**Kick-off: bench-top six-axis robot arm**

Small assembly shops and test laboratories buy our grippers and feeders, and keep asking for an arm to go with them. We will sell a small six-axis industrial arm from the catalogue: 1,200 a year, at a factory cost below €7,500 without its controller.

- Reach: 600 mm from waist axis to wrist centre.
- Payload: 3 kg with the gripper, centred up to 60 mm ahead of the tool face and 40 mm off its axis. An emergency stop puts 200 N on the tool face.
- Every axis reaches 400°/s. Positions repeat within ±0.05 mm.
- The waist serves parts all round, with no blind sector, and has a hard stop. From upright, the shoulder goes 140° forward and 60° back. The elbow folds 120° from straight, either way. The wrist pitches ±120°.
- Arms stand side by side: at most 220 mm wide when pointing ahead. The base and its cable entries end within 220 mm behind the waist axis.
- Mass below 30 kg.
- It stands upright on four M8 bolts on a 150 mm square. Our tools need four M4 threads and a 5 mm dowel hole on a 31.5 mm circle, round a 12 mm bore.
- Our cabinet controller drives 200 V servo motors, 1,150 W in all, and 24 V brakes, through one 14 mm power cable and one 10 mm signal cable.
- Neither arm nor load may drop when power fails.
- Within 200 mm of the wrist, the tool finds four 4 mm air lines at 6 bar and nine signal wires.
- Indoors, 5 to 40 °C, two shifts; 10,000 hours before the internal wiring is renewed.

We have machining, grinding, sheet-metal, welding and assembly shops, and regular suppliers of castings of all kinds, forgings, extrusions, plastic and rubber mouldings, springs, gears, circuit boards and coatings.

## Design

## What 3 kg at full stretch asks

The load weighs 3 × 9.81 = 29.4 N. I set the shoulder axis 100 mm ahead of the waist and make both links 250 mm, which gives the 600 mm. The offset is needed: with the shoulder above the waist, an upper arm 100 mm wide and 140° forward would run into the base column, which has a radius of 79 mm.

The tool face lies 65 mm past the wrist centre, so the load's centre lies √(125² + 40²) = 131 mm from the pitch axis. With the hand tilted to its worst, the load acts 631 mm from the shoulder axis and 381 mm from the elbow.

## Six drives inside 220 mm

| Choice | Alternative | Taken |
|---|---|---|
| Gearing | A planetary gearhead with 3 arcmin of play moves the tool face 0.6 mm at 665 mm | Strain wave reducers |
| Shoulder motor | In line behind the reducer, a braked 400 W motor (66 + 30 + 22 = 118 mm) would end about 200 mm from the mid-plane; the limit is 110 | Motor beside the joint, with a toothed belt |
| Tool-roll motor | In the hand, it puts the tool face about 110 mm from the pitch axis: 29.4 × 0.175 = 5.1 N m before the hand's own weight, of 5.4 rated | Motor in the forearm, belt and mitre gears |
| Structure | Dies for ten castings cost too much at 1,200 a year; milling from solid wastes most of each block | Sand castings, milled at the joints |

The same pattern serves every axis: servo motor on a slotted plate, belt, reducer. The plate slides 1.5 mm each way to tighten the belt. Shoulder and arm are 198 mm wide over their covers.

## Torque, axis by axis

The need is the load plus the links' estimated weight. Supply is the motor's torque × total ratio × 0.7, capped by the reducer; J3 and J4 are set lower still.

| Axis | Motor | Ratio | Need, N m | Motor gives | Rated |
|---|---|---|---|---|---|
| J1 waist | 400 W | 78.8 | acceleration only | 70 | 51 |
| J2 shoulder | 400 W, brake | 78.8 | 18.6 + 25 = 44 | 70 | 51 |
| J3 elbow | 150 W, brake | 84 | 11.2 + 5.6 = 17 | 28 | 24 |
| J4 forearm roll | 100 W | 64.9 | 4.1, hand bent square | 14.5 | 7 |
| J5 wrist pitch | 50 W, brake | 64 | 4.1 | 7.2 | 5.4 |
| J6 tool roll | 50 W | 46.7 | 29.4 × 0.04 = 1.2 | 5.2 | 3.7 |

The motors add up to 1,150 W. J1 and J2 share one stock hollow reducer, size 25; J3 and J4 both take size 17, at 80:1 and 50:1, with the same pulley. One type for J1 and J2 saves cost, but only until the waist takes the larger reducer that the emergency stop asks for; J3's and J4's are two types.

In an emergency stop, the 200 N come from the load. J2 then sees 200 × 0.631 + 25 = 151 N m against a momentary 242, and J3 sees 82 against 113. A sideways stop puts 146 on J1, of 242, 26 on J4, of 91, and 8 on J6, of 12. The links' own inertia comes on top and is not counted in these figures. When the shoulder stops, the load slows at 200 / 3 − 9.8 = 57 m/s² and the arm at 57 / 0.631 = 90 rad/s². The parts past the elbow have a moment of 5.6 / 9.81 = 0.57 kg m and an inertia of about 0.13 kg m² about its axis, which adds 90 × (0.25 × 0.57 + 0.13) = 25 N m and makes 107. At 50:1 the J3 reducer would allow only 91, so it is an 80:1 unit of the same size; its belt runs from 27 teeth to 28, so that J3 keeps 400°/s. The whole arm has about 0.94 kg m² about the shoulder, which brings J2 to 151 + 85 = 236 of its 242. About the waist it has about 1.6, slowed at 200 / 3 / 0.731 = 91 rad/s²: J1 sees 146 + 146 = 292, over its 242. J5 can see 26 too, which is over its peak of 16; a momentary rating has to be agreed with the gear maker, or its gear set and the wrist grow a size. The waist's crossed roller bearing lies up to 0.81 m from the load: 162 N m, plus about 40 of the arm's own weight; it allows 258. The links' inertia adds at least J2's 85 and makes 287. A higher ratio would mend J1's torque but not this, so the waist needs the next size of reducer, with a new ring, turntable and base bore: to be worked out together with the shoulder's height.

## Forks that open

Shoulder and elbow are forks. The reducer drives one side, and a 50 × 65 × 7 bearing on a hollow trunnion supports the other. The reducer locates the joint, so the bearing's inner ring floats.

The upper arm swallows its reducer 24 mm deep but has only 1 mm of room on each side. It could never enter a one-piece fork. One cheek of the shoulder, one prong of the arm and one side of the forearm are therefore separate castings, each set by a dowel and a diamond pin.

The arm's hub is 124 mm across, which leaves 4 mm of wall round the 116 mm reducer cup. Its flanks are scooped so that the forearm can fold against it at any roll.

## A wrist without wires

The J5 and J6 motors sit 140 and 98 mm behind the wrist centre, and their belts run down opposite sides of the forearm. The J6 belt turns a cross shaft on the pitch axis; mitre gears turn the drive toward the tool. Their backlash comes before the 50:1 reducer, which divides it by 50. The price is that the controller must correct J6 whenever J5 moves.

No stock reducer case fits a 60 mm wrist, so size 14 gear sets are cased to order.

## A full turn and a hard stop

A fixed peg cannot allow a full turn, because peg and stop take up part of the circle. A loose steel dog lies half in a groove of the waist ring and half in one under the shoulder. It travels ±150° in the first and ±33° in the second, then jams at ±183°, 3° past the controller's limit. At J1's peak torque it carries 127 / 0.06 = 2.1 kN.

## Pieces and processes

| Pieces | Material | Process, and what it asks |
|---|---|---|
| Base, shoulder and cheek, upper arm and prong, elbow and flange, forearm and plate, wrist housing | aluminium A356 | Sand cast, milled, painted; 1° draft, 2° in pockets |
| Waist ring, wrist hubs, wrist cap, reducer pulleys, waist and roll sleeves | aluminium 6061-T6 | Turned; related fits cut in one chucking |
| Forearm root, port block | aluminium 6061-T6 | Milled from sawn blocks |
| Turntable, trunnions, cross shaft | steel C45 | Turned; seal tracks ground |
| Stop dog | steel C45 | Milled |
| Tool flange | stainless 303 | Turned and drilled |
| Base panels | steel DC01 | Laser cut |
| Nut ring, J1, J2, J5 and J6 motor plates | steel S235 | Laser cut, tapped |
| J3 and J4 motor plates | aluminium 5052-H32 | Laser cut, 5 mm, left bare to lead heat into the castings |
| Shoulder lid | aluminium 5052-H32 | Laser cut, one fold |
| Eight covers | PC-ABS V0 | Injection moulded, walls 2 to 2.5 mm |
| Encoder board | FR4 | Circuit board with a backup cell |

Motors, reducers, motor and wrist pulleys, belts, bearings, seals, mitre gears and fittings are bought.

## Leads and hoses

The harness rises through a sleeve in the J1 reducer, passes the J2 and J3 trunnions on the side away from the belts, and enters the forearm through a sleeve in the J4 reducer. Ties anchor it on each link up to the elbow, and a rubber insert grips it in the J4 sleeve. The worst twist is in the J2 leads at the waist: 180° on 280 mm, or 640° a metre. Robot torsion cable for 900° a metre covers that. Its bends are drawn at a radius of three diameters, tighter than makers usually allow in motion: the cable maker has to confirm them, or the loops must widen.

Hoses and signal wires end at a port block on the forearm, so no lead or hose inside the arm crosses J5.

## Building and servicing it

The waist unit is built on the bench and bolted to the base. The stop dog, shoulder, J2 drive and upper arm follow, then the loose cheek. The elbow arrives with its J4 drive and J3 reducer fitted; a tapped nut ring lets it be bolted on from the belt side.

The forearm comes down over its root. The wrist goes in as a unit before the side plate closes. The harness is threaded before the remaining covers go on, with each joint at mid-travel. The covers come off to reach five of the belts, the floor plate to reach the waist's, and a cable loop lets the rear panel come off while still connected.

## Check against the brief

| Target | Verdict |
|---|---|
| Reach 600 mm | Met: 600 |
| 3 kg payload | Static torque met on estimated link weights; J2 is tightest, 44 of 51 N m. Motor temperature needs a heat run |
| 200 N emergency stop | Missed at the waist: J1 can see 292 N m against a momentary 242, and its bearing at least 287 against 258. Missed at J5, 26 N m against a peak of 16, unless a momentary rating covers it. Not shown at J2 and J3: 236 of 242 and 107 of 113 are too close on estimated weights, and a larger J5 gear set adds to both. They have to be worked out again with weighed links before release, and a reducer that falls short grows a size. J4 and J6 carry the load's share as worked above, but with the links' own inertia added, they and the whole structure are to be tested |
| 400°/s | Met: slowest axis 428°/s, as a peak within a move; no motor passes 6,000 rpm |
| ±0.05 mm | To be tested |
| Travel | Met joint by joint: waist ±180°, shoulder 160° forward and 70° back, elbow 141° and 135° from straight, pitch ±135°. Missed in part behind the base: there, at 140° forward, the bent elbow can strike the cable glands and a plug in the rear socket, and 160° is out of reach. The shoulder axis has to go up until the elbow clears them and their cables at 140°; how far is to be worked out, and it loads the waist bearing more |
| Hard stop | Provided at ±183°; to be tested. It has no buffer, so a crash at speed, ½ × 3.2 × 7.85² = 99 J, costs the dog and the ring, and can cost the shoulder casting. This stays open: whether the stop still holds the arm then has to be worked out, and if not, it needs a buffer or a stronger dog and grooves |
| Width 220 mm | Met: 198 |
| 220 mm behind the waist | Met: glands end at 199 |
| 30 kg | 27 estimated, without the larger waist reducer, stronger J5 gears and higher shoulder; to be added up with them, then weighed |
| Bench, tool, controller and tool supplies | Met: the stated bolt patterns, 200 V and 1,150 W, glands for both cables and an added earth lead, four air ports and a nine-pin socket about 160 mm from the wrist |
| No drop at power loss | Brakes hold 100, 40 and 19 N m at J2, J3 and J5 before losses, against 44, 17 and 4. J4 and J6 have none and rely on friction, which wear can lower: to be tested, warm and run in. The controller shorts their windings when power fails, so a load that overcomes friction sinks slowly. If one does, elbow and forearm have to be laid out anew for braked motors: 24 mm longer, J4's would now strike the upper arm and J6's the J5 belt |
| 5 to 40 °C | Idle-bearing seats stay tight to about 58 °C; running temperatures to be tested |
| 10,000 hours | To be tested, the harness first |
| €7,500 | Not costed: prices for drives, castings and assembly have to be summed before release. Sand castings, one reducer type for J1 and J2 until the waist's grows, and alike trunnions and arm covers serve it |

The model that follows doesn't yet have the larger waist reducer, J5 gears rated for the stop, or the higher shoulder. All three hold up its release: the gears because a load could drop, the shoulder because its height fixes a casting. So do the sums for J2 and J3 with weighed links, the costing, and the test of whether J4 and J6 hold their load without power.

design.py (build123d, millimetres) builds the pieces and their assembly, and ends with product, the parts list, where each made piece names the folder of its shop programs. Its other words: bodies: what moves as one, the first standing still; joins: how the copies of a body hold; joints: a tree, each at 0 in the pose drawn; stops: copies that meet at the end of a range; couples: gears, screws, belts and cables; followers: pushed along until they touch; cables: drawn only; order: each copy with the way it comes from, and how far; show: about six seconds of the product at work; stands: false if it is held, hung or bolted down; mounted: what a wall, door or bench holds; pushed: stays until it is moved on; carries: the load of its use; yearly: how many are made in a year; spec: the ratings, loads, sizes and flows of such a product; drives: what moves each axis; tools: tool points with their payload. Part 1 of 4:

FILE: design.py
"""Compact six-axis industrial arm: 600 mm reach, 3 kg payload, a servo motor, a belt and a strain wave reducer on every axis."""
import functools
import math
from typing import NamedTuple

from build123d import *


# ---------------------------------------------------------------- axes and pose
SHOULDER_HEIGHT, SHOULDER_OFFSET, UPPER_ARM, FOREARM, HAND = 320, 100, 250, 250, 65
POSE = {"J1": 34.5, "J2": 70, "J3": 31.3, "J4": 120, "J5": 34, "J6": 73}
TRAVEL = {"J1": (-180, 180), "J2": (-160, 70), "J3": (-51, 225), "J4": (-200, 200), "J5": (-135, 135), "J6": (-360, 360)}  # the controller's limits
CENTRE, J2_AT, J3_AT, J5_AT = (0, 0), (-SHOULDER_OFFSET, SHOULDER_HEIGHT), (0, UPPER_ARM), (0, FOREARM)

# Each link has z along its length and y along its pitch axis; the robot's front is -x.
LINK = {"base": Location(), "shoulder": Rot(0, 0, POSE["J1"])}
LINK["upper arm"] = LINK["shoulder"] * Pos(-SHOULDER_OFFSET, 0, SHOULDER_HEIGHT) * Rot(0, POSE["J2"], 0)
LINK["elbow"] = LINK["upper arm"] * Pos(0, 0, UPPER_ARM) * Rot(0, POSE["J3"] - 90, 0)
LINK["forearm"] = LINK["elbow"] * Rot(0, 0, POSE["J4"] - 180)
LINK["wrist"] = LINK["forearm"] * Pos(0, 0, FOREARM) * Rot(0, POSE["J5"], 0)
LINK["flange"] = LINK["wrist"] * Rot(0, 0, POSE["J6"])

# ---------------------------------------------------------------- shop standards
DRAFT, POCKET_DRAFT = 1, 2  # degrees, on the castings
LEAD_IN, PILOT_PLAY, SPOT_FACE = 0.5, 0.04, 0.5  # chamfer of seats and spigots; what a spigot is under its bore; depth of a screw's seat in a cast face
DOWEL_GRIP, BEARING_GRIP, RUBBER_GRIP = 0.02, 0.01, 0.4  # interference of press fits
WARM_GRIP = 0.025  # of a 65 mm C3 ring in aluminium: tight up to 58 C, and pressed in wet with retaining compound, which holds it beyond
DOT, DOT_DEPTH = 2, 1  # zero marks: the dots on two links stand side by side when their joint is at 0
SLIDING_PLAY, BOND_PLAY = 0.01, 0.02  # of a floating bearing ring; of one in retaining compound
PITCH = {2.5: 0.45, 3: 0.5, 4: 0.7, 5: 0.8, 6: 1, 8: 1.25}
TAP_DRILL = {2.5: 2.05, 3: 2.5, 4: 3.3, 5: 4.2, 6: 5, 8: 6.8}
CLEAR = {2.5: 2.9, 3: 3.4, 4: 4.5, 5: 5.5, 6: 6.6}
CUT, KEEP = Mode.SUBTRACT, Mode.INTERSECT


# ---------------------------------------------------------------- drawing aids
def point(side, level, a, b):
    """The point at that level along the side's axis; a and b are the other two coordinates, in order."""
    return Vector(*{"X": (level, a, b), "Y": (a, level, b), "Z": (a, b, level)}[side[-1]])


def sign(side):
    return -1 if side[0] == "-" else 1


def normal(side):
    return point(side, sign(side), 0, 0)


def polar(radius, angle, at=CENTRE):
    return at[0] + radius * math.cos(math.radians(angle)), at[1] + radius * math.sin(math.radians(angle))


def bolt_circle(d, count, first=0.0, at=CENTRE):
    return [polar(d / 2, first + 360 * k / count, at) for k in range(count)]


def both(*spots):
    """The spots and their mirror images."""
    return [(way * a, b) for a, b in spots for way in (1, -1)]


def stood(side, spots):
    """The spots of a unit once its z points up that side's axis."""
    return [(a, -b if side[-1] == "Y" else b) for a, b in spots]


def frame(side, level, at=CENTRE, turn=0.0):
    """A place on that side, with z out of the face and x turned by so many degrees."""
    return Plane(point(side, level, *at), point(side, 0, *polar(1, turn)), normal(side)).location


def lobes(*circles):
    """An outline that runs anticlockwise round circles (a, b, radius); a negative radius is a hollow."""
    return lambda inset=0.0: [(a, b, r - inset) for a, b, r in circles]


def corners(*points):
    """An outline through anticlockwise corners (a, b, fillet radius)."""
    def circles(inset=0.0):
        out = []
        for k, (a, b, r) in enumerate(points):
            here = Vector(a, b)
            come, go = (here - Vector(*points[k - 1][:2])).normalized(), (Vector(*points[(k + 1) % len(points)][:2]) - here).normalized()
            inward = Vector(-come.Y - go.Y, come.X + go.X) / (1 + come.dot(go))
            radius = r and (max(r - inset, 0.8) if come.cross(go).Z > 0 else -max(r + inset, 0.8))
            centre = here + inward * (inset + radius)
            out.append((centre.X, centre.Y, radius))
        return out
    return circles


def oblong(a0, a1, b0, b1, r=0.0):
    return corners((a0, b0, r), (a1, b0, r), (a1, b1, r), (a0, b1, r))


def centred(size, r, at=CENTRE):
    return oblong(at[0] - size[0] / 2, at[0] + size[0] / 2, at[1] - size[1] / 2, at[1] + size[1] / 2, r)


def square(width, r, at=CENTRE, turn=0.0):
    return corners(*[(*spot, r) for spot in bolt_circle(width * math.sqrt(2), 4, turn + 45, at)])


def slot(start, end, r):
    return lobes((*start, r), (*end, r))


def arcs(circles):
    """Start, middle and end of the arc that the outline takes on each circle."""
    ways = [math.degrees(math.atan2(q[1] - p[1], q[0] - p[0]) - math.acos((p[2] - q[2]) / math.dist(p[:2], q[:2]))) for p, q in zip(circles, circles[1:] + circles[:1])]
    out = []
    for k, (a, b, r) in enumerate(circles):
        sweep = (ways[k] - ways[k - 1]) % 360 - (360 if r < 0 else 0)
        out.append([polar(r, ways[k - 1] + share * sweep, (a, b)) for share in (0, 0.5, 1)])
    return out


def sketch(side, level, outline, inset=0.0):
    bends = [[point(side, level, *spot) for spot in arc] for arc in arcs(outline(inset))]
    lines = []
    for (start, middle, end), following in zip(bends, bends[1:] + bends[:1]):
        if (end - start).length > 1e-6:
            lines.append(Edge.make_three_point_arc(start, middle, end))
        lines.append(Edge.make_line(end, following[0]))
    return Face(Wire(lines))


def prism(side, outline, start, end, inset=0.0, mode=Mode.ADD):
    return extrude(sketch(side, start, outline, inset), abs(end - start), dir=point(side, end - start, 0, 0).normalized(), mode=mode)


def taper(length, angle=DRAFT):
    return abs(length) * math.tan(math.radians(angle))


def drafted(side, outline, root, tip, inset=0.0, angle=DRAFT, mode=Mode.ADD):
    """The outline is true at the tip and grows toward the root."""
    return loft([sketch(side, root, outline, inset - taper(tip - root, angle)), sketch(side, tip, outline, inset)], ruled=True, mode=mode)


def parted(side, outline, low, high, mode=Mode.ADD):
    """Drafted both ways from a parting at level 0."""
    grown = taper(max(-low, high))
    return loft([sketch(side, level, outline, taper(level) - grown) for level in (low, 0, high)], ruled=True, mode=mode)


def boss(side, spots, d, root, tip, angle=0.0, mode=Mode.ADD):
    """Round bosses, d across at the tip."""
    way, long = point(side, tip - root, 0, 0).normalized(), abs(tip - root)
    planes = [Plane(point(side, root, *spot), z_dir=way) for spot in spots]
    return add([Solid.make_cone(d / 2 + taper(long, angle), d / 2, long, plane) if angle else Solid.make_cylinder(d / 2, long, plane) for plane in planes], mode=mode)


def chamfered(profile):
    """(radius, z) points of a turned profile whose corners are (diameter, z) or (diameter, z, chamfer)."""
    spots, out = [Vector(d / 2, z) for d, z, *_ in profile], []
    for k, corner in enumerate(profile):
        near = (spots[k - 1], spots[(k + 1) % len(spots)])
        out += [spots[k] + (other - spots[k]).normalized() * corner[2] for other in near] if corner[2:] else [spots[k]]
    return [(spot.X, spot.Y) for spot in out]


def half_section(profile):
    return Face(Wire.make_polygon([(r, 0, z) for r, z in chamfered(profile)]))


def turned(profile, mode=Mode.ADD):
    return revolve(half_section(profile), Axis.Z, mode=mode)


def tube(bore, d, low, high, edge=0.0):
    return [(size, z, edge) if edge and size else (size, z) for size, z in ((bore, low), (d, low), (d, high), (bore, high))]


def hexagon(flats, low, high, mode=Mode.ADD):
    return prism("Z", corners(*[(*spot, 0) for spot in bolt_circle(flats / math.cos(math.pi / 6), 6)]), low, high, mode=mode)


class Holes(NamedTuple):
    """Like holes that open on one face. kind: drill, countersink, tap, ream, seat (a bored fit with a lead-in) or recess (milled)."""
    side: str
    level: float
    spots: list
    d: float
    depth: float
    kind: str = "drill"
    through: bool = False
    sink: tuple = ()  # counterbore: diameter, depth
    on: Location = Location()  # a slanted face
    tight: bool = False  # a dowel or bearing is pressed in

    def places(self, above=0.0):
        return [self.on * frame(self.side, self.level + sign(self.side) * above, spot) for spot in self.spots]

    @property
    def size(self):
        return self.d - self.tight * (DOWEL_GRIP if self.kind == "ream" else WARM_GRIP if self.d > 50 else BEARING_GRIP)

    @property
    def drill_d(self):
        return {"tap": TAP_DRILL.get(self.d), "ream": self.d - 0.2}.get(self.kind, self.d)

    @property
    def drill_depth(self):
        return self.depth + (0 if self.through else {"tap": 2 * PITCH.get(self.d, 0), "ream": 0.8}.get(self.kind, 0))

    def profile(self):
        mouth = [(self.size, 0)]
        if self.sink:
            mouth = [(self.sink[0], 0), (self.sink[0], -self.sink[1]), (self.size, -self.sink[1])]
        elif self.kind == "seat":
            mouth = [(self.size + 2 * LEAD_IN, 0), (self.size, -LEAD_IN)]
        elif self.kind == "countersink":
            mouth = [(2 * self.d, 0), (self.d, -self.d / 2)]
        run_out = [(self.drill_d, -self.depth), (self.drill_d, -self.drill_depth)] if self.drill_depth > self.depth else []
        return [(0, 0), *mouth, (self.size, -self.depth), *run_out, (0, -self.drill_depth)]

    def threads(self):
        return [thread(False, self.d, PITCH[self.d], a.position, b.position) for a, b in zip(self.places(), self.places(-self.depth))]


def thread(male, d, pitch, start, end):
    return {"male": male, "d": d, "pitch": pitch, "from": list(start), "to": list(end)}


def passing(holes, thickness):
    """The holes of the piece, so thick, that these threads or dowels hold."""
    plain = {"d": CLEAR[holes.d], "kind": "drill"} if holes.kind == "tap" else {"tight": False}
    return holes._replace(level=holes.level + sign(holes.side) * thickness, depth=thickness, through=True, **plain)


PIN_COLLAR, PIN_COLLAR_T, COLLAR_ROOM = 2, 1.5, (0.5, 0.2)  # of a shouldered diamond pin: what its collar is over the shank, how thick, and its room across and above


def pin_seats(holes):
    """Of a pair of dowel holes, the second is counterbored for a diamond pin's collar, which the piece above traps."""
    return [holes._replace(spots=holes.spots[:1]), holes._replace(spots=holes.spots[1:], sink=(holes.d + PIN_COLLAR + COLLAR_ROOM[0], PIN_COLLAR_T + COLLAR_ROOM[1]))]


def zero_mark(side, level, spot, **more):
    return Holes(side, level, [spot], DOT, DOT_DEPTH, **more)


def drill(*groups):
    for holes in groups:
        cutter = Solid.revolve(half_section(holes.profile()), 360, Axis.Z)
        add([place * cutter for place in holes.places()], mode=CUT)


# ---------------------------------------------------------------- bought drive units
class Reducer(NamedTuple):
    """Stock hollow strain wave unit of the high-torque series, with its catalogue sizes. Its flange seats on z = 0, its output faces +z,
    and its case and input end reach down through the seat. The flexspline is held, so it reduces by ratio + 1."""
    size: int
    ratio: int
    rated: float  # N m
    peak: float
    momentary: float  # in an emergency stop
    moment: float  # that tilts the output
    grams: tuple  # case, wave generator, output
    d: float
    flange: float
    bolts: float
    screw: float
    case: float
    depth: float
    out_d: float
    length: float
    out_bolts: float
    bore: float
    shaft: float
    in_d: float
    in_end: float
    in_bolts: float
    clocking: float  # of the first screw
    sealing: str = "lip seals"  # of the input shaft

    def flange_spots(self):
        return bolt_circle(self.bolts, 12, self.clocking)

    @property
    def output(self):
        return Holes("+Z", self.length, bolt_circle(self.out_bolts, 12, self.clocking), self.screw, 1.5 * self.screw, "tap")

    @property
    def dowel(self):
        return Holes("+Z", self.length, bolt_circle(self.out_bolts, 1, self.clocking - 15), self.screw, 5, "ream", tight=True)

    @property
    def input(self):
        return Holes("-Z", -self.in_end, bolt_circle(self.in_bolts, 6), 3, 4.5, "tap")

    def web_holes(self, side, level, thickness, sink=()):
        """For the output's screws and dowel, in the web that bears on it."""
        return [passing(holes, thickness)._replace(side=side, level=level, spots=stood(side, holes.spots)) for holes in (self.output._replace(sink=sink), self.dowel)]


LARGE_UNIT = Reducer(25, 50, 51, 127, 242, 258, (1428, 200, 420), 115, 9, 102, 4, 90, 27.5, 76, 21, 57, 29, 35, 42, 33.5, 35.5, 7.5)  # J1 and J2
SMALL_UNIT = Reducer(17, 50, 21, 44, 91, 124, (680, 120, 200), 84, 7, 74, 3, 64, 28.5, 54, 20, 40, 19, 24, 32, 35.5, 25.5, 15, "gap seals")  # J4; lip seals on the fast shaft would double its drag
ELBOW_UNIT = SMALL_UNIT._replace(ratio=80, rated=29, peak=56, momentary=113)  # J3, which sees 107 N m in an emergency stop
REGISTER, RUNNING_GAP, SHAFT_PROUD = 3, 0.5, 1  # depth of a link on its output; between faces that pass; the hollow shaft over the output

# Flat cup-type unit, size 14, of J5 and J6. No stock case fits a wrist of 60, so the gear maker cases the stock gear set to order, with an input shaft.
FLAT_D, FLAT_CASE, FLAT_LENGTH, FLAT_OUT_D, FLAT_BOSS, FLAT_BOSS_H, FLAT_REGISTER, FLAT_OUT_BOLTS, WRIST_SHAFT = 54, 16.3, 19.5, 34, 20, 2.5, 2.5, 26, 6
FLAT_GEARING = {"J5": (80, 5.4, 16), "J6": (50, 3.7, 12)}  # ratio, rated and peak N m
FLAT_MOUNT = Holes("-Z", 0, bolt_circle(47, 4, 45), 3, 7, "tap")
FLAT_OUTPUT = Holes("+Z", FLAT_LENGTH, bolt_circle(FLAT_OUT_BOLTS, 10), 2.5, 6.5, "tap")
FLAT_DOWEL_ANGLE = -54
FLAT_DOWEL = Holes("+Z", FLAT_LENGTH, bolt_circle(FLAT_OUT_BOLTS, 1, FLAT_DOWEL_ANGLE), 2, 4.5, "ream", tight=True)
MITRE_MODULE, MITRE_TEETH, MITRE_TOE, MITRE_BACK, MITRE_HUB, MITRE_SCREW = 0.8, 20, 5.5, 16, 12, 12.8
SHAFT_FLAT = 0.5  # depth of the flat under each set screw


class Motor(NamedTuple):
    """AC servo motor. Its face is on z = 0, its shaft points to +z and its plugs to +x, or from its tail to -z."""
    watts: int
    torque: float
    grams: int
    width: float
    stator: float
    brake: float
    encoder: float
    flange: float
    pilot: float
    bolts: list
    screw: float
    shaft: float
    reach: float
    plate: float = 3  # thickness of the plate that carries it
    tail_plugs: bool = False

    @property
    def name(self):
        return f"{self.watts} W {'braked ' if self.brake else ''}servo"

    def socket(self, way):
        """The outer side of the power socket (way 1) or the encoder socket (way -1)."""
        return Vector(self.width / 2, 6 * way, -self.stator - self.brake - self.encoder * (1 if self.tail_plugs else 0.5))

    def plug(self, way, out=0.0):
        """A point on the lead, so far out of its plug."""
        return self.socket(way) + (Vector(-4.5, 0, -6 - out) if self.tail_plugs else Vector(out, 0, 0))


FRAME_60, FRAME_40 = (6, 50, bolt_circle(70, 4, 45), 4, 14, 30, 4), (5, 30, bolt_circle(45, 4, 45), 3, 8, 25)
HEAT_PLATE = 5  # the plates of J3 and J4 are of aluminium, and lead their motors' heat through thermal paste into the castings
SERVO_400, SERVO_400_B = Motor(400, 1.27, 1300, 60, 66, 0, 22, *FRAME_60), Motor(400, 1.27, 1700, 60, 66, 30, 22, *FRAME_60)
SERVO_100, SERVO_150_B = Motor(100, 0.32, 470, 40, 52, 0, 18, *FRAME_40, HEAT_PLATE), Motor(150, 0.48, 800, 40, 66, 24, 18, *FRAME_40, HEAT_PLATE, tail_plugs=True)
SERVO_50, SERVO_50_B = Motor(50, 0.16, 320, 40, 38, 0, 18, *FRAME_40), Motor(50, 0.16, 520, 40, 38, 24, 18, *FRAME_40)


class Belting(NamedTuple):
    name: str
    pitch: float
    width: float
    back: float  # outside the pitch line
    land: float  # inside the pitch line
    groove: float  # diameter of a groove's round bottom
    depth: float
    mouth: float  # the flanks flare to this width
    tip: float  # radius of a tooth's edges
    face: float
    rim: float  # thickness of a pulley's flange
    hub: float  # length of its hub

    def radius(self, teeth):
        return teeth * self.pitch / math.tau

    def outside(self, teeth):
        return round(2 * (self.radius(teeth) - self.land), 2)


HTD, GT2 = Belting("HTD 5M", 5, 9, 1.1, 0.57, 3.05, 2.2, 3.3, 0.48, 11, 1.2, 8), Belting("GT2", 2, 6, 0.4, 0.25, 1.15, 0.8, 1.25, 0.15, 7, 0.5, 5)


class Drive(NamedTuple):
    """A motor on its slotted plate, and its belt. The shaft points to side; spots of the plate count from the motor's axis."""
    link: str
    side: str
    motor: Motor
    seat: float  # level of the motor's face
    turn: float  # way of its plugs
    belting: Belting
    teeth: tuple  # motor pulley, driven pulley, belt
    track: float  # level of the belt's middle
    axis: tuple
    heading: float  # from the driven axis to the motor
    screw: float
    slots: list
    outline: object

    @property
    def span(self):
        """The centre distance that the belt's length gives."""
        free = self.belting.pitch * (self.teeth[2] - (self.teeth[0] + self.teeth[1]) / 2)
        return (free + math.sqrt(free ** 2 - 8 * self.belting.radius(self.teeth[1] - self.teeth[0]) ** 2)) / 4

    @property
    def at(self):
        return polar(self.span, self.heading, self.axis)

    @property
    def spots(self):
        return [(self.at[0] + a, self.at[1] + b) for a, b in self.slots]


TENSION = 1.5  # travel of a motor plate each way
ROOF_SLOPE, WRIST_TRACK, MOTOR_PAD, WRIST_SEAT = 27, 41, 65, 28
HOLLOW_UNIT = {"J1": LARGE_UNIT, "J2": LARGE_UNIT, "J3": ELBOW_UNIT, "J4": SMALL_UNIT}
UNIT_SEAT = {"J1": 170, "J2": -54, "J3": -53.5, "J4": 51}  # level of each flange's input side
TRACK = {axis: UNIT_SEAT[axis] - unit.depth - RUNNING_GAP - HTD.face / 2 for axis, unit in HOLLOW_UNIT.items()}
J1_OUT, J2_OUT, J3_OUT, J4_OUT = (UNIT_SEAT[axis] + unit.length for axis, unit in HOLLOW_UNIT.items())
J2_SLOTS = [polar(37, ROOF_SLOPE + turn) for turn in (90, 180, 270)]
J2_CORNERS = bolt_circle(66, 4, ROOF_SLOPE + 45)
DRIVE = {
    "J1": Drive("base", "+Z", SERVO_400, 117, 180, HTD, (22, 34, 58), TRACK["J1"], CENTRE, 0, 5, both((18, 39.5), (18, -39.5)), oblong(-31, 31, -46, 46, 5)),
    "J2": Drive("shoulder", "-Y", SERVO_400_B, -MOTOR_PAD, ROOF_SLOPE, HTD, (22, 34, 73), TRACK["J2"], J2_AT, -36, 4, J2_SLOTS,
                lobes(*[(*spot, 7) for pair in zip(J2_CORNERS, J2_SLOTS) for spot in pair], (*J2_CORNERS[3], 7))),
    "J3": Drive("upper arm", "-Y", SERVO_150_B, -MOTOR_PAD, 90, HTD, (27, 28, 87), TRACK["J3"], J3_AT, -88, 4, both((28, 12), (28, -12)), oblong(-34, 34, -22, 22, 8)),
    "J4": Drive("elbow", "+Z", SERVO_100, -2, 0, HTD, (22, 28, 48), TRACK["J4"], CENTRE, 180, 4, [(2, 29), (2, -29)],
                corners((-20, -22, 3), (-4, -35, 3), (10, -35, 3), (21, -22, 3), (21, 22, 3), (10, 35, 3), (-4, 35, 3), (-20, 22, 3))),
    "J5": Drive("forearm", "+Y", SERVO_50_B, WRIST_SEAT, 180, GT2, (30, 24, 168), WRIST_TRACK, J5_AT, -84, 3, [(15, 28), (-38, 0)],
                corners((-22, -21, 3), (21, -21, 3), (21, 35, 3), (8, 35, 3), (3, 21, 5), (-22, 21, 3), (-43, 6, 3), (-43, -6, 3))),
    "J6": Drive("forearm", "-Y", SERVO_50, 1 - WRIST_SEAT, 180, GT2, (30, 28, 127), -WRIST_TRACK, J5_AT, -90, 3, both((30, 0)),
                corners((-21, -21, 3), (21, -21, 3), (36, -6, 3), (36, 6, 3), (21, 10, 2), (21, 20, 3), (-21, 20, 3), (-21, 10, 2), (-36, 6, 3), (-36, -6, 3))),
}
J1, J2, J3, J4, J5, J6 = DRIVE.values()
IDLE_BEARING, WRIST_BEARING, SMALL_BEARING, WAIST_SEAL, CROSS_SEAL = (50, 65, 7), (20, 32, 7), (6, 15, 5), (90, 110, 12), (6, 10, 2)  # bore, outside, width
LANE, TIE_REACH, TIE_EYE, TIE_BOSS = 4.1, 9, 1.8, 9  # pitch of the leads in the bundle; from the bundle's side to a tie's screw


class Tie(NamedTuple):
    """A screw-eye cable tie that anchors the bundle, so many lanes wide and rows high, to a link. The eye lies toward turn."""
    piece: str
    link: str
    side: str
    seat: float
    at: tuple
    turn: float
    lanes: int
    rows: int = 3
    rise: float = 10  # of the bundle's middle over the seat

    @property
    def run(self):
        return self.seat + sign(self.side) * self.rise

    @property
    def thread(self):
        return Holes(self.side, self.seat, [polar(self.lanes * LANE / 2 + TIE_REACH, self.turn, self.at)], 3, 7, "tap")


TIE = {"base": Tie("Long cable tie", "base", "+Z", 6, (-24, -2.5), 90, 5, 5, 12), "deck": Tie("Short cable tie", "shoulder", "+Z", 211, (60, 0), 180, 2.4, 1.7, 5),
       "shoulder": Tie("Cable tie", "shoulder", "+Y", 74, polar(55, -32, J2_AT), -122, 5), "upper arm": Tie("Cable tie", "upper arm", "+Y", 76, (0, 95), 180, 5),
       "elbow": Tie("Cable tie", "elbow", "-Y", 39, (0, -34), 0, 5)}

# ---------------------------------------------------------------- base
FOOT, FOOT_T, FOOT_PITCH, COLUMN_D, COLUMN_H, BASE_WALL = 180, 13, 150, 158, 172, 6
BOX_END, BOX_HALF, BOX_H, SHEET, PANEL_T = 154, 66, 159, 2, 3
BOX = corners((-BOX_HALF, 0, 0), (BOX_HALF, 0, 0), (BOX_HALF, 116, 8), (51, BOX_H, 4), (0, BOX_H + 1.5, 0), (-51, BOX_H, 4), (-BOX_HALF, 116, 8))
PAD_Y, PAD_Z, ROOF_BOSS, BOSS_TOP, FLOOR_RECESS, SILL = 80, 156, (86, 19), 164, TIE["base"].seat, 10
FOOT_CORNER, FOOT_EDGE, FOOT_BLEND, BOX_BLEND, ROOF_PIP = 15, 2, 5, 4, (102, 22)
PAD_HALF, PAD_H = 45, 18
SIDE_PAD = oblong(-PAD_HALF, PAD_HALF, PAD_Z - PAD_H / 2, PAD_Z + PAD_H / 2, 2)
FLOOR = lobes((0, 0, 76), (58, -73, -10), (129, -54, 9), (129, 54, 9), (58, 73, -10))
FOOT_HOLES = Holes("-Z", 0, bolt_circle(FOOT_PITCH * math.sqrt(2), 4, 45), 11, FOOT_T + 2, through=True)
FOOT_DOWELS = Holes("-Z", 0, [(-76, 55), (-76, -55)], 6, FOOT_T + 1, "ream", True)
FLOOR_SCREWS = Holes("-Z", FLOOR_RECESS, [(-68, 0), (0, 68), (0, -68), (129, 54), (129, -54)], 4, 9, "tap", True)
RING_SCREWS = Holes("+Z", COLUMN_H, bolt_circle(142, 8, 22.5), 6, 12, "tap")
RING_SEAT = Holes("+Z", COLUMN_H, [CENTRE], 124, 5, "seat")
RING_DOWEL = Holes("+Z", COLUMN_H, [(70, 0)], 6, 8, "ream", tight=True)
BOSS_THREAD = Holes("+Z", BOSS_TOP, [ROOF_BOSS], 8, 11, "tap", True)
REAR_SCREWS = Holes("+X", BOX_END, both((61, 6), (47, 154)), 4, 8.2, "tap")
EARTH_THREAD = Holes("+X", 138, [(-51, 32)], 4, 8, "tap")
PAD_HOLES = {side: [Holes(side, sign(side) * PAD_Y, both((37.5, PAD_Z)), 8, 8, "tap"), Holes(side, sign(side) * PAD_Y, [(0, PAD_Z)], 6, 6, "ream")] for side in ("-Y", "+Y")}
J1_MOUNT = Holes("-Z", J1.seat + J1.motor.plate, J1.spots, J1.screw, 10, "tap", True)


@functools.cache
def base_skin():
    half = FOOT / 2
    rise = taper(half)

    def slab(edge):  # drafted from the parting
        with BuildPart() as foot:
            prism("X", corners((-FOOT, 0, 0), (FOOT, 0, 0), (FOOT, edge - rise, 0), (-FOOT, edge + 3 * rise, 0)), -FOOT, FOOT)
            prism("Z", corners((half + 2 * rise, -half, FOOT_CORNER), (half, half, FOOT_CORNER), (-half, half, FOOT_CORNER), (-half - 2 * rise, -half, FOOT_CORNER)), 0, 2 * FOOT_T, mode=KEEP)
            fillet(foot.faces().sort_by(Axis.Z)[-1].edges(), FOOT_EDGE)
            split(bisect_by=Plane.XZ, keep=Keep.BOTTOM)
            mirror(about=Plane.XZ)
        return foot.part

    inner, outer = COLUMN_D / 2 - 0.1, COLUMN_D / 2 + FOOT_BLEND + 1
    root = corners((0, 0, 0), (outer, 0, 0), (outer, FOOT_T - 0.1, 0), (inner, FOOT_T - 0.1, FOOT_BLEND), (inner, 2 * FOOT_T, 0), (0, 2 * FOOT_T, 0))
    with BuildPart() as body:
        boss("Z", [CENTRE], COLUMN_D, 0, COLUMN_H)
        prism("X", BOX, 0, BOX_END)
        fillet([edge for edge in body.edges(Select.NEW) if edge.center().Z > 1], BOX_BLEND)
    with BuildPart() as skin:
        for x, y in FOOT_HOLES.spots:  # raised bolt pads
            prism("Z", square(52, 10, (math.copysign(half, x), math.copysign(half, y))), 0, 2 * FOOT_T)
        add(slab(FOOT_T + 1), mode=KEEP)
        add(slab(FOOT_T))
        revolve(sketch("Y", 0, root), Axis.Z)
        add(body.part)
        parted("Y", SIDE_PAD, -PAD_Y, PAD_Y)
        for way in (1, -1):  # the pads flare into the column
            drafted("Y", SIDE_PAD, 58 * way, (PAD_Y - 0.5) * way, 0.5, 16)
        boss("Z", [ROOF_BOSS], 22, BOX_H - 1, BOSS_TOP, 45)
        boss("Z", [ROOF_PIP], 4, BOX_H - 1, BOSS_TOP - 1, 30)
        boss("Z", [spot for spot in FOOT_HOLES.spots if spot[0] > 0], 17, FOOT_T + 2, 46, 6, CUT)  # room for the rear bolts' heads
    return skin.part


@functools.cache
def base_room():
    with BuildPart() as room:
        bore, neck = COLUMN_D - 2 * BASE_WALL, RING_SEAT.d - 4
        turned([(0, SILL), (bore, SILL), (bore, 140), (neck, 154), (neck, COLUMN_H + 8), (0, COLUMN_H + 8)])
        prism("X", BOX, 0, BOX_END + 8, BASE_WALL)
        prism("Z", oblong(-FOOT, FOOT, -FOOT, FOOT), 0, SILL, mode=CUT)
        prism("Z", FLOOR, -8, SILL, 3.5)
        for y, z in REAR_SCREWS.spots[2:]:
            prism("X", slot((y, z), (1.2 * y, z + 10), 5.5), BOX_END - 16, BOX_END + 8, mode=CUT)
        boss("Z", FLOOR_SCREWS.spots, 16, -8, FLOOR_RECESS + FLOOR_SCREWS.depth, mode=CUT)
        for y, z in EARTH_THREAD.spots:
            prism("X", slot((y, z), (-BOX_HALF, z), 6.5), EARTH_THREAD.level - 13, EARTH_THREAD.level, mode=CUT)
        for way in (1, -1):  # ledges for the motor plate
            prism("Z", oblong(J1.at[0] - 27, J1.at[0] + 27, *sorted((32 * way, 75 * way)), 5), J1_MOUNT.level + 2, J1_MOUNT.level + J1_MOUNT.depth, mode=CUT)
        boss("Z", J1.spots, 12, J1_MOUNT.level + 2, J1_MOUNT.level, mode=CUT)
    return room.part


def make_base():
    with BuildPart() as base:
        add(base_skin())
        add(base_room(), mode=CUT)
        prism("Z", FLOOR, 0, FLOOR_RECESS, mode=CUT)
        drill(FOOT_HOLES, FOOT_DOWELS, FLOOR_SCREWS, RING_SCREWS, RING_SEAT, RING_DOWEL, BOSS_THREAD, REAR_SCREWS, EARTH_THREAD, J1_MOUNT, *PAD_HOLES["-Y"], *PAD_HOLES["+Y"])
    return base.part


# ---------------------------------------------------------------- flat plates
class Plate(NamedTuple):
    """A laser-cut plate on z = 0; an outline that is a number is a disc of that diameter."""
    outline: object
    thickness: float
    rounds: list = []  # (diameter, spots)
    windows: list = []
    threads: list = []  # (size, spots)

    @property
    def tapped(self):
        return [Holes("+Z", self.thickness, spots, d, self.thickness, "tap", True) for d, spots in self.threads]


def flat_plate(spec, *holes):
    with BuildPart() as plate:
        if callable(spec.outline):
            prism("Z", spec.outline, 0, spec.thickness)
        else:
            boss("Z", [CENTRE], spec.outline, 0, spec.thickness)
        for d, spots in spec.rounds:
            boss("Z", spots, d, 0, spec.thickness, mode=CUT)
        for window in spec.windows:
            prism("Z", window, 0, spec.thickness, mode=CUT)
        drill(*spec.tapped, *holes)
    return plate.part


def shifted(spots, by):
    return [(a + by[0], b + by[1]) for a, b in spots]


GLAND_PLATE_AT, BLANK_AT, USER_AT = (-14, 49.5), (-23, 116), (27, 116)
GLANDS, SMALL_GLAND, SPARE_HOLES = both((19, 0)), [(9, -25)], [(-11, -25), (-23, -24)]
GLAND_PLATE_SCREWS, BLANK_SCREWS = bolt_circle(86, 4, 60), both((25, 0))
DSUB_SCREWS = both((12.5, 0))  # D-sub shell size E, IEC 60807-3
DSUB_REAR, DSUB_CUTOUT = (19.3, 10.7), (20, 11.4)  # its rear shell, and the opening that passes it
AIR_PORTS = [(50, 91 - 18.5 * k) for k in range(4)]
# The board stands behind the connector plate, with its cell under the blanking plate
BOARD_AT, BOARD_SIZE, BOARD_T, STANDOFF = (-19, 97), (72, 61), 1.6, 15
STANDOFF_SPOTS = shifted(both((25, 7)), BLANK_AT) + [polar(43, angle, GLAND_PLATE_AT) for angle in (51, 141)]  # their screws lie under the two small plates
POWER_STANDOFF, POWER_SCREWS = 30, [polar(43, angle, GLAND_PLATE_AT) for angle in (225, 315)]  # the power connector comes out with the plate, and its cable with it
STANDOFF_HOLES = Holes("+Z", PANEL_T, STANDOFF_SPOTS + POWER_SCREWS, CLEAR[3], PANEL_T, "countersink", True)
BOARD_HOLES = [(BOARD_AT[0] - y, z - BOARD_AT[1]) for y, z in STANDOFF_SPOTS]
CONNECTOR_PLATE = Plate(
    corners((-BOX_HALF, 1, 4), (BOX_HALF, 1, 4), (BOX_HALF, 116, 8), (51, BOX_H + 0.5, 4), (-51, BOX_H + 0.5, 4), (-BOX_HALF, 116, 8)), PANEL_T,
    [(CLEAR[4], REAR_SCREWS.spots), (76, [GLAND_PLATE_AT]), (12.2, AIR_PORTS)],
    [oblong(BLANK_AT[0] - 20, BLANK_AT[0] + 20, BLANK_AT[1] - 10, BLANK_AT[1] + 10, 2), centred(DSUB_CUTOUT, 2, USER_AT)],
    [(3, shifted(GLAND_PLATE_SCREWS, GLAND_PLATE_AT) + shifted(BLANK_SCREWS, BLANK_AT) + shifted(DSUB_SCREWS, USER_AT))])
GLAND_PLATE = Plate(95, SHEET, [(CLEAR[3], GLAND_PLATE_SCREWS), (25.2, GLANDS), (12.2, SMALL_GLAND)], threads=[(4, SPARE_HOLES)])
BLANKING_PLATE = Plate(oblong(-29.5, 29.5, -13, 13, 2), SHEET, [(CLEAR[3], BLANK_SCREWS)])
BOTTOM_PLATE = Plate(lambda inset=0.0: FLOOR(inset + 0.5), PANEL_T, [(CLEAR[4], FLOOR_SCREWS.spots)], threads=[(3, TIE["base"].thread.spots)])
MOTOR_PLATE = {
    axis: Plate(drive.outline, drive.motor.plate, [(drive.motor.pilot + 0.3, [CENTRE])],
                [slot(polar(-TENSION, drive.heading, spot), polar(TENSION, drive.heading, spot), CLEAR[drive.screw] / 2) for spot in drive.slots],
                [(drive.motor.screw, bolt_circle(2 * math.hypot(*drive.motor.bolts[0]), 4, drive.turn + 45))]) for axis, drive in DRIVE.items()}


def make_connector_plate():
    return flat_plate(CONNECTOR_PLATE, STANDOFF_HOLES)


def make_gland_plate():
    return flat_plate(GLAND_PLATE)


def make_blanking_plate():
    return flat_plate(BLANKING_PLATE)


def make_bottom_plate():
    return flat_plate(BOTTOM_PLATE)


def make_motor_plate(axis):
    return flat_plate(MOTOR_PLATE[axis])


def make_encoder_board():
    return flat_plate(Plate(oblong(-BOARD_SIZE[0] / 2, BOARD_SIZE[0] / 2, -BOARD_SIZE[1] / 2, BOARD_SIZE[1] / 2), BOARD_T, [(3.2, BOARD_HOLES)]))


# ---------------------------------------------------------------- waist
RING_D, RING_COLLAR, RING_TOP, DECK = 160, 130, 188, 200
WAIST_FLANGE, SEAL_SEAT = UNIT_SEAT["J1"] + LARGE_UNIT.flange, DECK - 1 - WAIST_SEAL[2]
RING_SPIGOT, DECK_PILOT, PILOT_TOP, SLEEVE_GUIDE = RING_SEAT.d - 0.2, 44, DECK + 3, 28
NOSE_ROOM, NOSE_D = SHAFT_PROUD + 1, LARGE_UNIT.shaft + 3  # clears the end of a hollow input shaft
WAIST_RING = [(LARGE_UNIT.d, COLUMN_H - 3, LEAD_IN), (RING_SPIGOT, COLUMN_H - 3, LEAD_IN), (RING_SPIGOT, COLUMN_H), (RING_D, COLUMN_H, LEAD_IN), (RING_D, RING_TOP, LEAD_IN),
              (RING_COLLAR, RING_TOP), (RING_COLLAR, DECK - 1, LEAD_IN), (WAIST_SEAL[1], DECK - 1, 1), (WAIST_SEAL[1], SEAL_SEAT), (92, SEAL_SEAT), (92, WAIST_FLANGE), (LARGE_UNIT.d, WAIST_FLANGE)]
RING_HOLES = Holes("+Z", RING_TOP, RING_SCREWS.spots, CLEAR[6], RING_TOP - COLUMN_H, through=True, sink=(11, 6.5))
RING_PIN = passing(RING_DOWEL, RING_TOP - COLUMN_H)
RING_NOTCH = Holes("+Z", RING_TOP, [ROOF_BOSS], 28, RING_TOP - COLUMN_H, "recess", True)  # clears the tapped boss on the box's roof
RING_MARK = zero_mark("+Z", RING_TOP, (-73, 0))
WAIST_MOUNT = Holes("+Z", SEAL_SEAT, LARGE_UNIT.flange_spots(), 4, SEAL_SEAT - WAIST_FLANGE, "tap", True)
TURNTABLE = [(LARGE_UNIT.out_d, RING_TOP, LEAD_IN), (WAIST_SEAL[0] - 2.6, RING_TOP), (WAIST_SEAL[0], RING_TOP + 2.8), (WAIST_SEAL[0], DECK, LEAD_IN), (DECK_PILOT - PILOT_PLAY, DECK), (DECK_PILOT - PILOT_PLAY, PILOT_TOP, LEAD_IN),
             (SLEEVE_GUIDE, PILOT_TOP, LEAD_IN), (SLEEVE_GUIDE, J1_OUT + NOSE_ROOM), (NOSE_D, J1_OUT + NOSE_ROOM), (NOSE_D, J1_OUT, LEAD_IN), (LARGE_UNIT.out_d, J1_OUT)]
TURNTABLE_HOLES, TURNTABLE_PIN = LARGE_UNIT.web_holes("+Z", DECK, DECK - J1_OUT, (7.5, 4.3))
DECK_SCREWS = Holes("+Z", DECK, [polar(36, angle) for angle in (0, 45, 135, 180, 225, 315)], 6, DECK - RING_TOP, "tap", True)
DECK_DOWEL = Holes("+Z", DECK, [(0, -35)], 4, DECK - J1_OUT, "ream", True, tight=True)
# A sleeve keeps the harness off the hollow input shaft. The turntable's bore guides it, and its flange is screwed down
WAIST_SLEEVE_SCREWS = Holes("+Z", PILOT_TOP, bolt_circle(36, 3, 30), 3, 6, "tap")
WAIST_SLEEVE_HOLES, WAIST_SLEEVE_BORE, WAIST_SLEEVE_END = passing(WAIST_SLEEVE_SCREWS, 3), 25.8, 128.5
WAIST_SLEEVE = [(WAIST_SLEEVE_BORE, WAIST_SLEEVE_END, LEAD_IN), (SLEEVE_GUIDE - PILOT_PLAY, WAIST_SLEEVE_END, 0.3), (SLEEVE_GUIDE - PILOT_PLAY, PILOT_TOP), (DECK_PILOT - 1, PILOT_TOP),
                (DECK_PILOT - 1, WAIST_SLEEVE_HOLES.level, LEAD_IN), (WAIST_SLEEVE_BORE, WAIST_SLEEVE_HOLES.level, 1.5)]
# The J1 stop. A greased dog lies half in a groove of the ring and half in one of the shoulder. It is dragged along, and jams between their ends just past each limit
DOG_CIRCLE, DOG_WIDTH, DOG_PLAY = 120, 5.5, 0.2
DOG_HALF, DOG_SWING, OVERRUN = 5, 33, 3  # degrees: half the dog; its way under the shoulder; from the controller's limit to the stop


class Race(NamedTuple):
    """The dog's groove, whose round ends lie so many degrees each way from the rear."""
    side: str
    level: float
    half: float
    width: float = 6
    depth: float = 5


RING_RACE, DECK_RACE = Race("+Z", DECK - 1, TRAVEL["J1"][1] + OVERRUN - DOG_SWING + DOG_HALF), Race("-Z", DECK, DOG_SWING + DOG_HALF)
DOG = slot(*[polar(DOG_CIRCLE / 2, way * DOG_HALF) for way in (-1, 1)], DOG_WIDTH / 2)
DOG_FOOT, DOG_TOP = RING_RACE.level - RING_RACE.depth + DOG_PLAY, DECK_RACE.level + DECK_RACE.depth - DOG_PLAY


def dog_groove(race):
    with BuildSketch(Plane.XY.offset(race.level)) as groove:
        SlotArc(Edge.make_circle(DOG_CIRCLE / 2, start_angle=-race.half, end_angle=race.half), race.width)
    extrude(groove.sketch, race.depth, dir=-normal(race.side), mode=CUT)


def make_stop_dog():
    with BuildPart() as dog:
        prism("Z", DOG, DOG_FOOT, DOG_TOP)
        chamfer(dog.edges().filter_by(Plane.XY), LEAD_IN)
    return dog.part


def make_waist_ring():
    with BuildPart() as ring:
        turned(WAIST_RING)
        dog_groove(RING_RACE)
        drill(RING_HOLES, RING_PIN, RING_NOTCH, WAIST_MOUNT, RING_MARK)
    return ring.part


def turned_piece(profile, *holes):
    with BuildPart() as piece:
        turned(profile)
        drill(*holes)
    return piece.part


def make_turntable():
    return turned_piece(TURNTABLE, TURNTABLE_HOLES, TURNTABLE_PIN, DECK_SCREWS, DECK_DOWEL, WAIST_SLEEVE_SCREWS)


def make_waist_sleeve():
    return turned_piece(WAIST_SLEEVE, WAIST_SLEEVE_HOLES)


# ---------------------------------------------------------------- shoulder
FORK, SEAM, COVER_H, RIM, SIDE_WALL, DECK_T = 58, 82, 17, 4, 10, 8  # FORK, SEAM: a cheek's inner face and its rim
PEANUT_LOBES = (*J2_AT, 59), (-112, 220.5, -40), (6.5, 298, 100), (-11, 251.5, 50.5)
PEANUT = lobes(*PEANUT_LOBES, (-15, 247.5, 56), (-4, 341.5, -38))
PEANUT_FACE = lobes(*PEANUT_LOBES, (-30, 238, 73.5), (-6, 347.5, -38))
PEANUT_SCREWS = [(-69.5, 360, 53), (20.5, 282, 44), (-33.5, 212.5, 240), (-131, 281, 232)]  # x, z, way to the rim
SHOULDER_PLAN = corners((-68, -FORK, 16), (58, -FORK, 8), (77, -34, 10), (81, 0, 60), (77, 34, 10), (58, FORK, 8), (-68, FORK, 16), (-69, 0, 0))
BROW = corners((-74, DECK, 0), (100, DECK, 0), (100, 320, 0), (-35, 320, 0), (-74, 220, 0))  # the front leans back, clear of the lowered arm
FRONT_RIB = slot((-65, -54), (-65, 54), 2.5)  # the front wall stands out past both rounded corners
RIDGE, RIDGE_R = (20, 305), 10
ROOF = corners((*polar(-130, ROOF_SLOPE, RIDGE), 0), (*RIDGE, RIDGE_R), (*polar(130, -ROOF_SLOPE, RIDGE), 0), (RIDGE[0], 500, 0))
FRONT_SLOPE, REAR_SLOPE = (Pos(RIDGE[0], 0, RIDGE[1]) * Rot(0, angle, 0) for angle in (-ROOF_SLOPE, ROOF_SLOPE))
HARNESS_WINDOW = lobes((*J2.at, 28), (-19, 216, 6), (3, 216, 6))
PLUG_RELIEF, PLUG_RELIEF_DEPTH = square(32, 5, polar(25, J2.turn, J2.at), J2.turn), 2  # cored into the side wall, beside the J2 motor's plugs
CHEEK_SCREWS = Holes("+Y", FORK, [(-42, 230), (-45, 258), (2, 287), (27, 260), (19, 228)], 5, SIDE_WALL, "tap", True)
CHEEK_DOWELS = Holes("+Y", FORK, [(-44, 244), (28, 244)], 4, SIDE_WALL, "ream", True, tight=True)
DECK_HOLES = [Holes("-Z", DECK, [CENTRE], DECK_PILOT, DECK_T, "seat", True), Holes("-Z", DECK, DECK_SCREWS.spots, CLEAR[6], DECK_T, through=True), DECK_DOWEL._replace(side="-Z", depth=DECK_T, tight=False)]
DECK_STEP = 42.5  # behind this the deck is thicker, over the stop dog's groove
DECK_SEATS = Holes("+Z", DECK + DECK_T, DECK_SCREWS.spots, 11, SPOT_FACE)
SHOULDER_MARKS = zero_mark("-X", -69, (0, DECK + 4)), zero_mark("-X", J2_AT[0] - 59.4, (-FORK - 4, J2_AT[1]))  # of J1 and J2
USER_THREADS = {side: Holes(side, sign(side) * FORK, [(47.5, 214.5), (47.5, 254.5)], 4, 6, "tap") for side in ("-Y", "+Y")}
LID_SCREWS = Holes("+Z", 0, [(-9, -53), (-9, 53), (-70, 53)], 3, 7, "tap", on=FRONT_SLOPE)
J2_MOUNT = Holes("-Y", -MOTOR_PAD, J2.spots, J2.screw, 9, "tap")


def reducer_seat(axis, side, wall):
    unit, level, at = HOLLOW_UNIT[axis], UNIT_SEAT[axis], DRIVE[axis].axis
    return [Holes(side, level, [at], unit.case, wall, "seat", True), Holes(side, level, shifted(stood(side, unit.flange_spots()), at), unit.screw, wall, "tap", True)]


def rim_screws(side, screws, size=4, seam=SEAM):
    return Holes(side, sign(side) * seam, [screw[:2] for screw in screws], size, 2 * size + 0.8, "tap")


CHEEK_T = MOTOR_PAD - FORK  # a cheek's or prong's wall, over its pads
(J2_REGISTER, J2_CIRCLE), J2_BOSS = reducer_seat("J2", "+Y", UNIT_SEAT["J2"] + MOTOR_PAD), 112
J2_BLIND = J2_CIRCLE._replace(spots=J2_CIRCLE.spots[4::6], depth=9, through=False)  # two lie under the cover's screws
J2_THREADS = J2_CIRCLE._replace(spots=[spot for spot in J2_CIRCLE.spots if spot not in J2_BLIND.spots])
CHEEK_RELIEF = slot(polar(62, -62, J2_AT), polar(62, -34, J2_AT), 7)  # the cheek is faced where the arm passes; between boss and brow, where no cutter goes, it is cast hollow
RELIEF_DEPTH = 1.5
J2_CASE_ROOM = Holes("-Y", -SEAM, [J2_AT], LARGE_UNIT.case + 1, SEAM - MOTOR_PAD + 2, "recess")
TRUNNION_PILOT, TRUNNION_D, JOURNAL = 54, 72, IDLE_BEARING[0] - SLIDING_PLAY
TRUNNION = [(40, -3, 1.5), (TRUNNION_D, -3, LEAD_IN), (TRUNNION_D, 0), (TRUNNION_PILOT - PILOT_PLAY, 0), (TRUNNION_PILOT - PILOT_PLAY, CHEEK_T + 1.5, LEAD_IN),
            (JOURNAL, CHEEK_T + 1.5), (JOURNAL, CHEEK_T + 10, 0.8), (40, CHEEK_T + 10, 1.5)]  # the reducer locates the joint, so this bearing floats
TRUNNION_HOLES = Holes("-Z", -3, bolt_circle(63, 4, 45), CLEAR[4], 3, through=True)


def trunnion_seat(inner, at, turn=0):
    return [Holes("+Y", inner + CHEEK_T, [at], TRUNNION_PILOT, CHEEK_T, "seat", True), Holes("+Y", inner + CHEEK_T, bolt_circle(63, 4, 45 + turn, at), 4, CHEEK_T, "tap", True)]


J2_TRUNNION_TURN = -30
J2_TRUNNION = trunnion_seat(FORK, J2_AT, J2_TRUNNION_TURN)


def tab(screw, radius):
    """A screw's boss or notch, which runs out to the rim."""
    return slot(screw[:2], polar(16, screw[2], screw[:2]), radius)

def tray(side, outline, floor, seam, screws, rim=RIM, boss_r=4.5, root=2.0):
    """The pocket under a side cover, with the bosses of the cover's screws left standing."""
    way = sign(side)
    with BuildPart() as pocket:
        drafted(side, outline, way * (seam + 3), way * floor, rim + taper(seam - floor, POCKET_DRAFT), POCKET_DRAFT)
        fillet(pocket.faces().sort_by(Axis.Y)[way // 2].edges(), root)
        for screw in screws:
            drafted(side, tab(screw, boss_r), way * floor, way * (seam + 3), angle=POCKET_DRAFT, mode=CUT)
    return pocket.part


def cheek_tray(side):
    return tray(side, PEANUT, MOTOR_PAD - 1, SEAM, PEANUT_SCREWS, RIM - 0.5)


@functools.cache
def cheek_skin(side):
    way = sign(side)
    with BuildPart() as cheek:
        drafted(side, PEANUT, way * FORK, way * SEAM)
        add(cheek_tray(side), mode=CUT)
        if way < 0:
            prism(side, CHEEK_RELIEF, -FORK, -FORK - RELIEF_DEPTH, mode=CUT)
            boss(side, [J2_AT], J2_BOSS, -FORK - RELIEF_DEPTH, UNIT_SEAT["J2"])
            boss(side, J2.spots, 9, -FORK, -MOTOR_PAD)
        else:
            boss(side, [J2_AT], TRUNNION_D + 2, FORK, MOTOR_PAD)
            boss(side, TIE["shoulder"].thread.spots, TIE_BOSS, FORK, TIE["shoulder"].seat, POCKET_DRAFT)
    return cheek.part


@functools.cache
def shoulder_skin():
    with BuildPart() as skin:
        prism("Z", SHOULDER_PLAN, DECK, RIDGE[1])
        prism("Z", FRONT_RIB, DECK, RIDGE[1])
        parted("Y", BROW, -FORK - 1, FORK + 1, KEEP)
        prism("Y", ROOF, -FORK, FORK, mode=CUT)
        add(cheek_skin("-Y"))
    return skin.part


@functools.cache
def shoulder_room():
    inner = FORK - SIDE_WALL
    with BuildPart() as room:
        prism("Z", SHOULDER_PLAN, DECK + DECK_T, RIDGE[1] + 2, 5)
        prism("Y", BROW, -inner, inner, 5, KEEP)
        fillet(room.faces().sort_by(Axis.Z)[0].edges(), 2.5)
        prism("Z", oblong(DECK_STEP, FOOT, -FORK, FORK), DECK, TIE["deck"].seat, mode=CUT)
        prism("Y", square(J2.motor.width + 5, 7, J2.at, J2.turn), -MOTOR_PAD - 3, 0)
        prism("Y", square(J2.motor.width + 5, 7, polar(12, J2.turn + 90, J2.at), J2.turn), -FORK, 0)
        prism("Y", HARNESS_WINDOW, 0, FORK + 4)
        prism("Y", PLUG_RELIEF, 0, inner + PLUG_RELIEF_DEPTH)
    return room.part


def make_shoulder():
    with BuildPart() as shoulder:
        add(shoulder_skin())
        add(shoulder_room(), mode=CUT)
        dog_groove(DECK_RACE)
        drill(*DECK_HOLES, DECK_SEATS, J2_REGISTER, J2_THREADS, J2_BLIND, J2_CASE_ROOM, J2_MOUNT)
        drill(rim_screws("-Y", PEANUT_SCREWS), CHEEK_SCREWS, *pin_seats(CHEEK_DOWELS), *USER_THREADS.values(), LID_SCREWS, TIE["deck"].thread, *SHOULDER_MARKS)
    return shoulder.part


CHEEK_HOLES = [passing(CHEEK_SCREWS, CHEEK_T - 1), passing(CHEEK_DOWELS, CHEEK_T - 1)]


def make_shoulder_cheek():
    with BuildPart() as cheek:
        add(cheek_skin("+Y"))
        drafted("Y", HARNESS_WINDOW, MOTOR_PAD, FORK, angle=POCKET_DRAFT, mode=CUT)
        drill(*J2_TRUNNION, *CHEEK_HOLES, rim_screws("+Y", PEANUT_SCREWS), TIE["shoulder"].thread)
    return cheek.part


LID_HALF, LID_BEND = FORK - 0.8, 3
LID_SETBACK = taper(LID_BEND, ROOF_SLOPE)
LID_FRONT = [(-LID_SETBACK, LID_HALF, 0), (-82, LID_HALF, 4), (-82, -LID_HALF, 4), (-LID_SETBACK, -LID_HALF, 0)]
LID_REAR = [(LID_SETBACK, -LID_HALF, 0), (42, -LID_HALF, 8), (63, -34, 10), (67.5, 0, 60), (63, 34, 10), (42, LID_HALF, 8), (LID_SETBACK, LID_HALF, 0)]


def make_shoulder_lid():
    with BuildPart() as lid:
        for slope, leaf in ((FRONT_SLOPE, LID_FRONT), (REAR_SLOPE, LID_REAR)):
            extrude(slope * sketch("Z", 0, corners(*leaf)), SHEET, dir=Plane(slope).z_dir)
        hinge = Axis((FRONT_SLOPE * Pos(-LID_SETBACK, 0, -LID_BEND)).position, (0, 1, 0))
        revolve(FRONT_SLOPE * sketch("X", -LID_SETBACK, oblong(-LID_HALF, LID_HALF, 0, SHEET)), hinge, 2 * ROOF_SLOPE)
        drill(passing(LID_SCREWS, SHEET))
    return lid.part


def make_trunnion():
    return turned_piece(TRUNNION, TRUNNION_HOLES)


# ---------------------------------------------------------------- upper arm
ARM_HALF, ARM_HUB, PRONG, CROTCH, ARM_WALL = FORK - 1, 62, 67, 135, 5
ARM_FLANK = [(49.9, 57.3, 1), (50.6, 60, -1.5), (49, 62.7, 1), (45, CROTCH - 5, 5)]
ARM_SEAM, SEAM_WIDTH, SEAM_DEPTH = [[(way * x, 60) for x in (55, 22)] for way in (1, -1)], 1.5, 0.5
ARM_BODY = lobes((0, 0, ARM_HUB), *ARM_FLANK, *[(-x, z, r) for x, z, r in ARM_FLANK[::-1]])
ARM_HOLLOW = lobes((0, 0, ARM_HUB - ARM_WALL), (70, 62, -20 - ARM_WALL), (41, CROTCH - 9, 4), (-41, CROTCH - 9, 4), (-70, 62, -20 - ARM_WALL))
ARM_SIDE = lobes((12.5, 97.5, 36), (444.5, 180, -400), (*J3_AT, 47.5), (-444.5, 180, -400), (-12.5, 97.5, 36))
ARM_SCREWS = [(42, 129.5, 0), (42, UPPER_ARM, 0), (-42, UPPER_ARM, 180), (-42, 129.5, 180)]
SCOOP_TIP, SCOOP_WALL, SCOOPS = (51, 70), 4, ((180, 68, 33), (0, 75, 24))  # turn, radius and slope: the forearm folds into them at both ends of J3, at any roll
J2_STEPS = [(LARGE_UNIT.d + 1, UNIT_SEAT["J2"] + LARGE_UNIT.flange + RUNNING_GAP), (111, UNIT_SEAT["J2"] + LARGE_UNIT.flange + LARGE_UNIT.screw + RUNNING_GAP)]


def reducer_cup(unit, face, steps, out):
    """Bores (diameter, floor) that clear a reducer's flange and its screws, the one that clears its case, and the register on its output."""
    steps = [*steps, (unit.case + 1, out - REGISTER), (unit.out_d, out)]
    mouths = [face] + [floor for _, floor in steps]
    return [Holes("-Y", mouth, [CENTRE], d, floor - mouth, "seat" if floor == out else "recess") for mouth, (d, floor) in zip(mouths, steps)]


J2_CUP, J2_WEB = reducer_cup(LARGE_UNIT, -ARM_HALF, J2_STEPS, J2_OUT), 7.5
J2_WEB_HOLES = LARGE_UNIT.web_holes("-Y", J2_OUT, J2_WEB)
J2_HEADS = J2_OUT + J2_WEB - SPOT_FACE
J2_BEARING = Holes("+Y", ARM_HALF, [CENTRE], IDLE_BEARING[1], IDLE_BEARING[2] + 1, "seat", tight=True)
J2_SCREW_WAYS = Holes("+Y", ARM_HALF - J2_BEARING.depth, J2_WEB_HOLES[0].spots, 7.5, ARM_HALF - J2_BEARING.depth - J2_HEADS)  # notch the bearing's shoulder, and face the screws' seats
J3_BOSS = 82
J3_REGISTER, J3_CIRCLE = reducer_seat("J3", "+Y", UNIT_SEAT["J3"] + PRONG + CHEEK_T)
J3_BOLTS = Holes("-Y", -PRONG - CHEEK_T, [spot for k, spot in enumerate(J3_CIRCLE.spots) if k % 6], CLEAR[3], J3_CIRCLE.depth, through=True, sink=(6, SPOT_FACE))
J3_KEEPERS = Holes("+Y", UNIT_SEAT["J3"], J3_CIRCLE.spots[::6], 6, 3.5)  # take the heads of the nut ring's own two screws, which clock the reducer
NUT_RING = Plate(80, 3, [(SMALL_UNIT.case + 0.5, [CENTRE])], threads=[(SMALL_UNIT.screw, SMALL_UNIT.flange_spots())])  # lets the finished elbow be bolted on from the belt's side
J3_MOUNT = Holes("-Y", -MOTOR_PAD, J3.spots, J3.screw, 9, "tap")
J3_TRUNNION = trunnion_seat(PRONG, J3_AT)
PRONG_SCREWS = Holes("+Y", ARM_HALF, both((27, 79), (37, 100), (28, 120)), 5, SIDE_WALL, "tap", True)
PRONG_DOWELS = Holes("+Y", ARM_HALF, both((26, 100)), 4, SIDE_WALL, "ream", True, tight=True)
PRONG_HOLES = [passing(PRONG_SCREWS, CHEEK_T), passing(PRONG_DOWELS, CHEEK_T)]
PRONG_WINDOW = oblong(-13.5, 20, 67, 126, 6)  # passes the harness, and a finger to the J3 motor's plugs
ARM_THREADS = {side: Holes("-X", -49, [(70 * sign(side), 109)], 4, 6, "tap", True) for side in ("-Y", "+Y")}  # for the user's cable clips
SERVICE_PLUG = Holes("-Y", -ARM_HALF, [(-43, 67)], 4, 12, "tap", sink=(10, 4))
ARM_MARK, PRONG_MARK = zero_mark("-X", -ARM_HUB - 0.1, (3 - ARM_HALF, 0)), zero_mark("+Z", UPPER_ARM + 47.8, (0, PRONG + 2.5))  # of J2 and J3


@functools.cache
def prong_skin(side):
    way = sign(side)

    def ramp(start, low, high):  # steps out past the crotch
        points = [(way * low, start, 0), (way * high, start + 18, 0), (way * high, 2 * UPPER_ARM, 0), (way * low, 2 * UPPER_ARM, 0)]
        return corners(*points[::way])

    with BuildPart() as pocket:
        add(tray(side, ARM_SIDE, MOTOR_PAD - 1, SEAM, ARM_SCREWS))
        prism("X", ramp(CROTCH - 2, MOTOR_PAD - 1, PRONG + CHEEK_T - 1), -60, 60, mode=CUT)
    with BuildPart() as prong:
        drafted(side, ARM_SIDE, way * ARM_HALF, way * SEAM)
        prism("X", ramp(CROTCH + 1, ARM_HALF, PRONG), -60, 60, mode=CUT)
        add(pocket.part, mode=CUT)
        if way < 0:
            boss(side, [J3_AT], J3_BOSS, UNIT_SEAT["J3"], -PRONG - CHEEK_T)
            boss(side, J3.spots, 9, -ARM_HALF, -MOTOR_PAD)
        else:
            boss(side, [J3_AT], TRUNNION_D, PRONG, PRONG + CHEEK_T)
            boss(side, TIE["upper arm"].thread.spots, TIE_BOSS, ARM_HALF, TIE["upper arm"].seat, POCKET_DRAFT)
    return prong.part
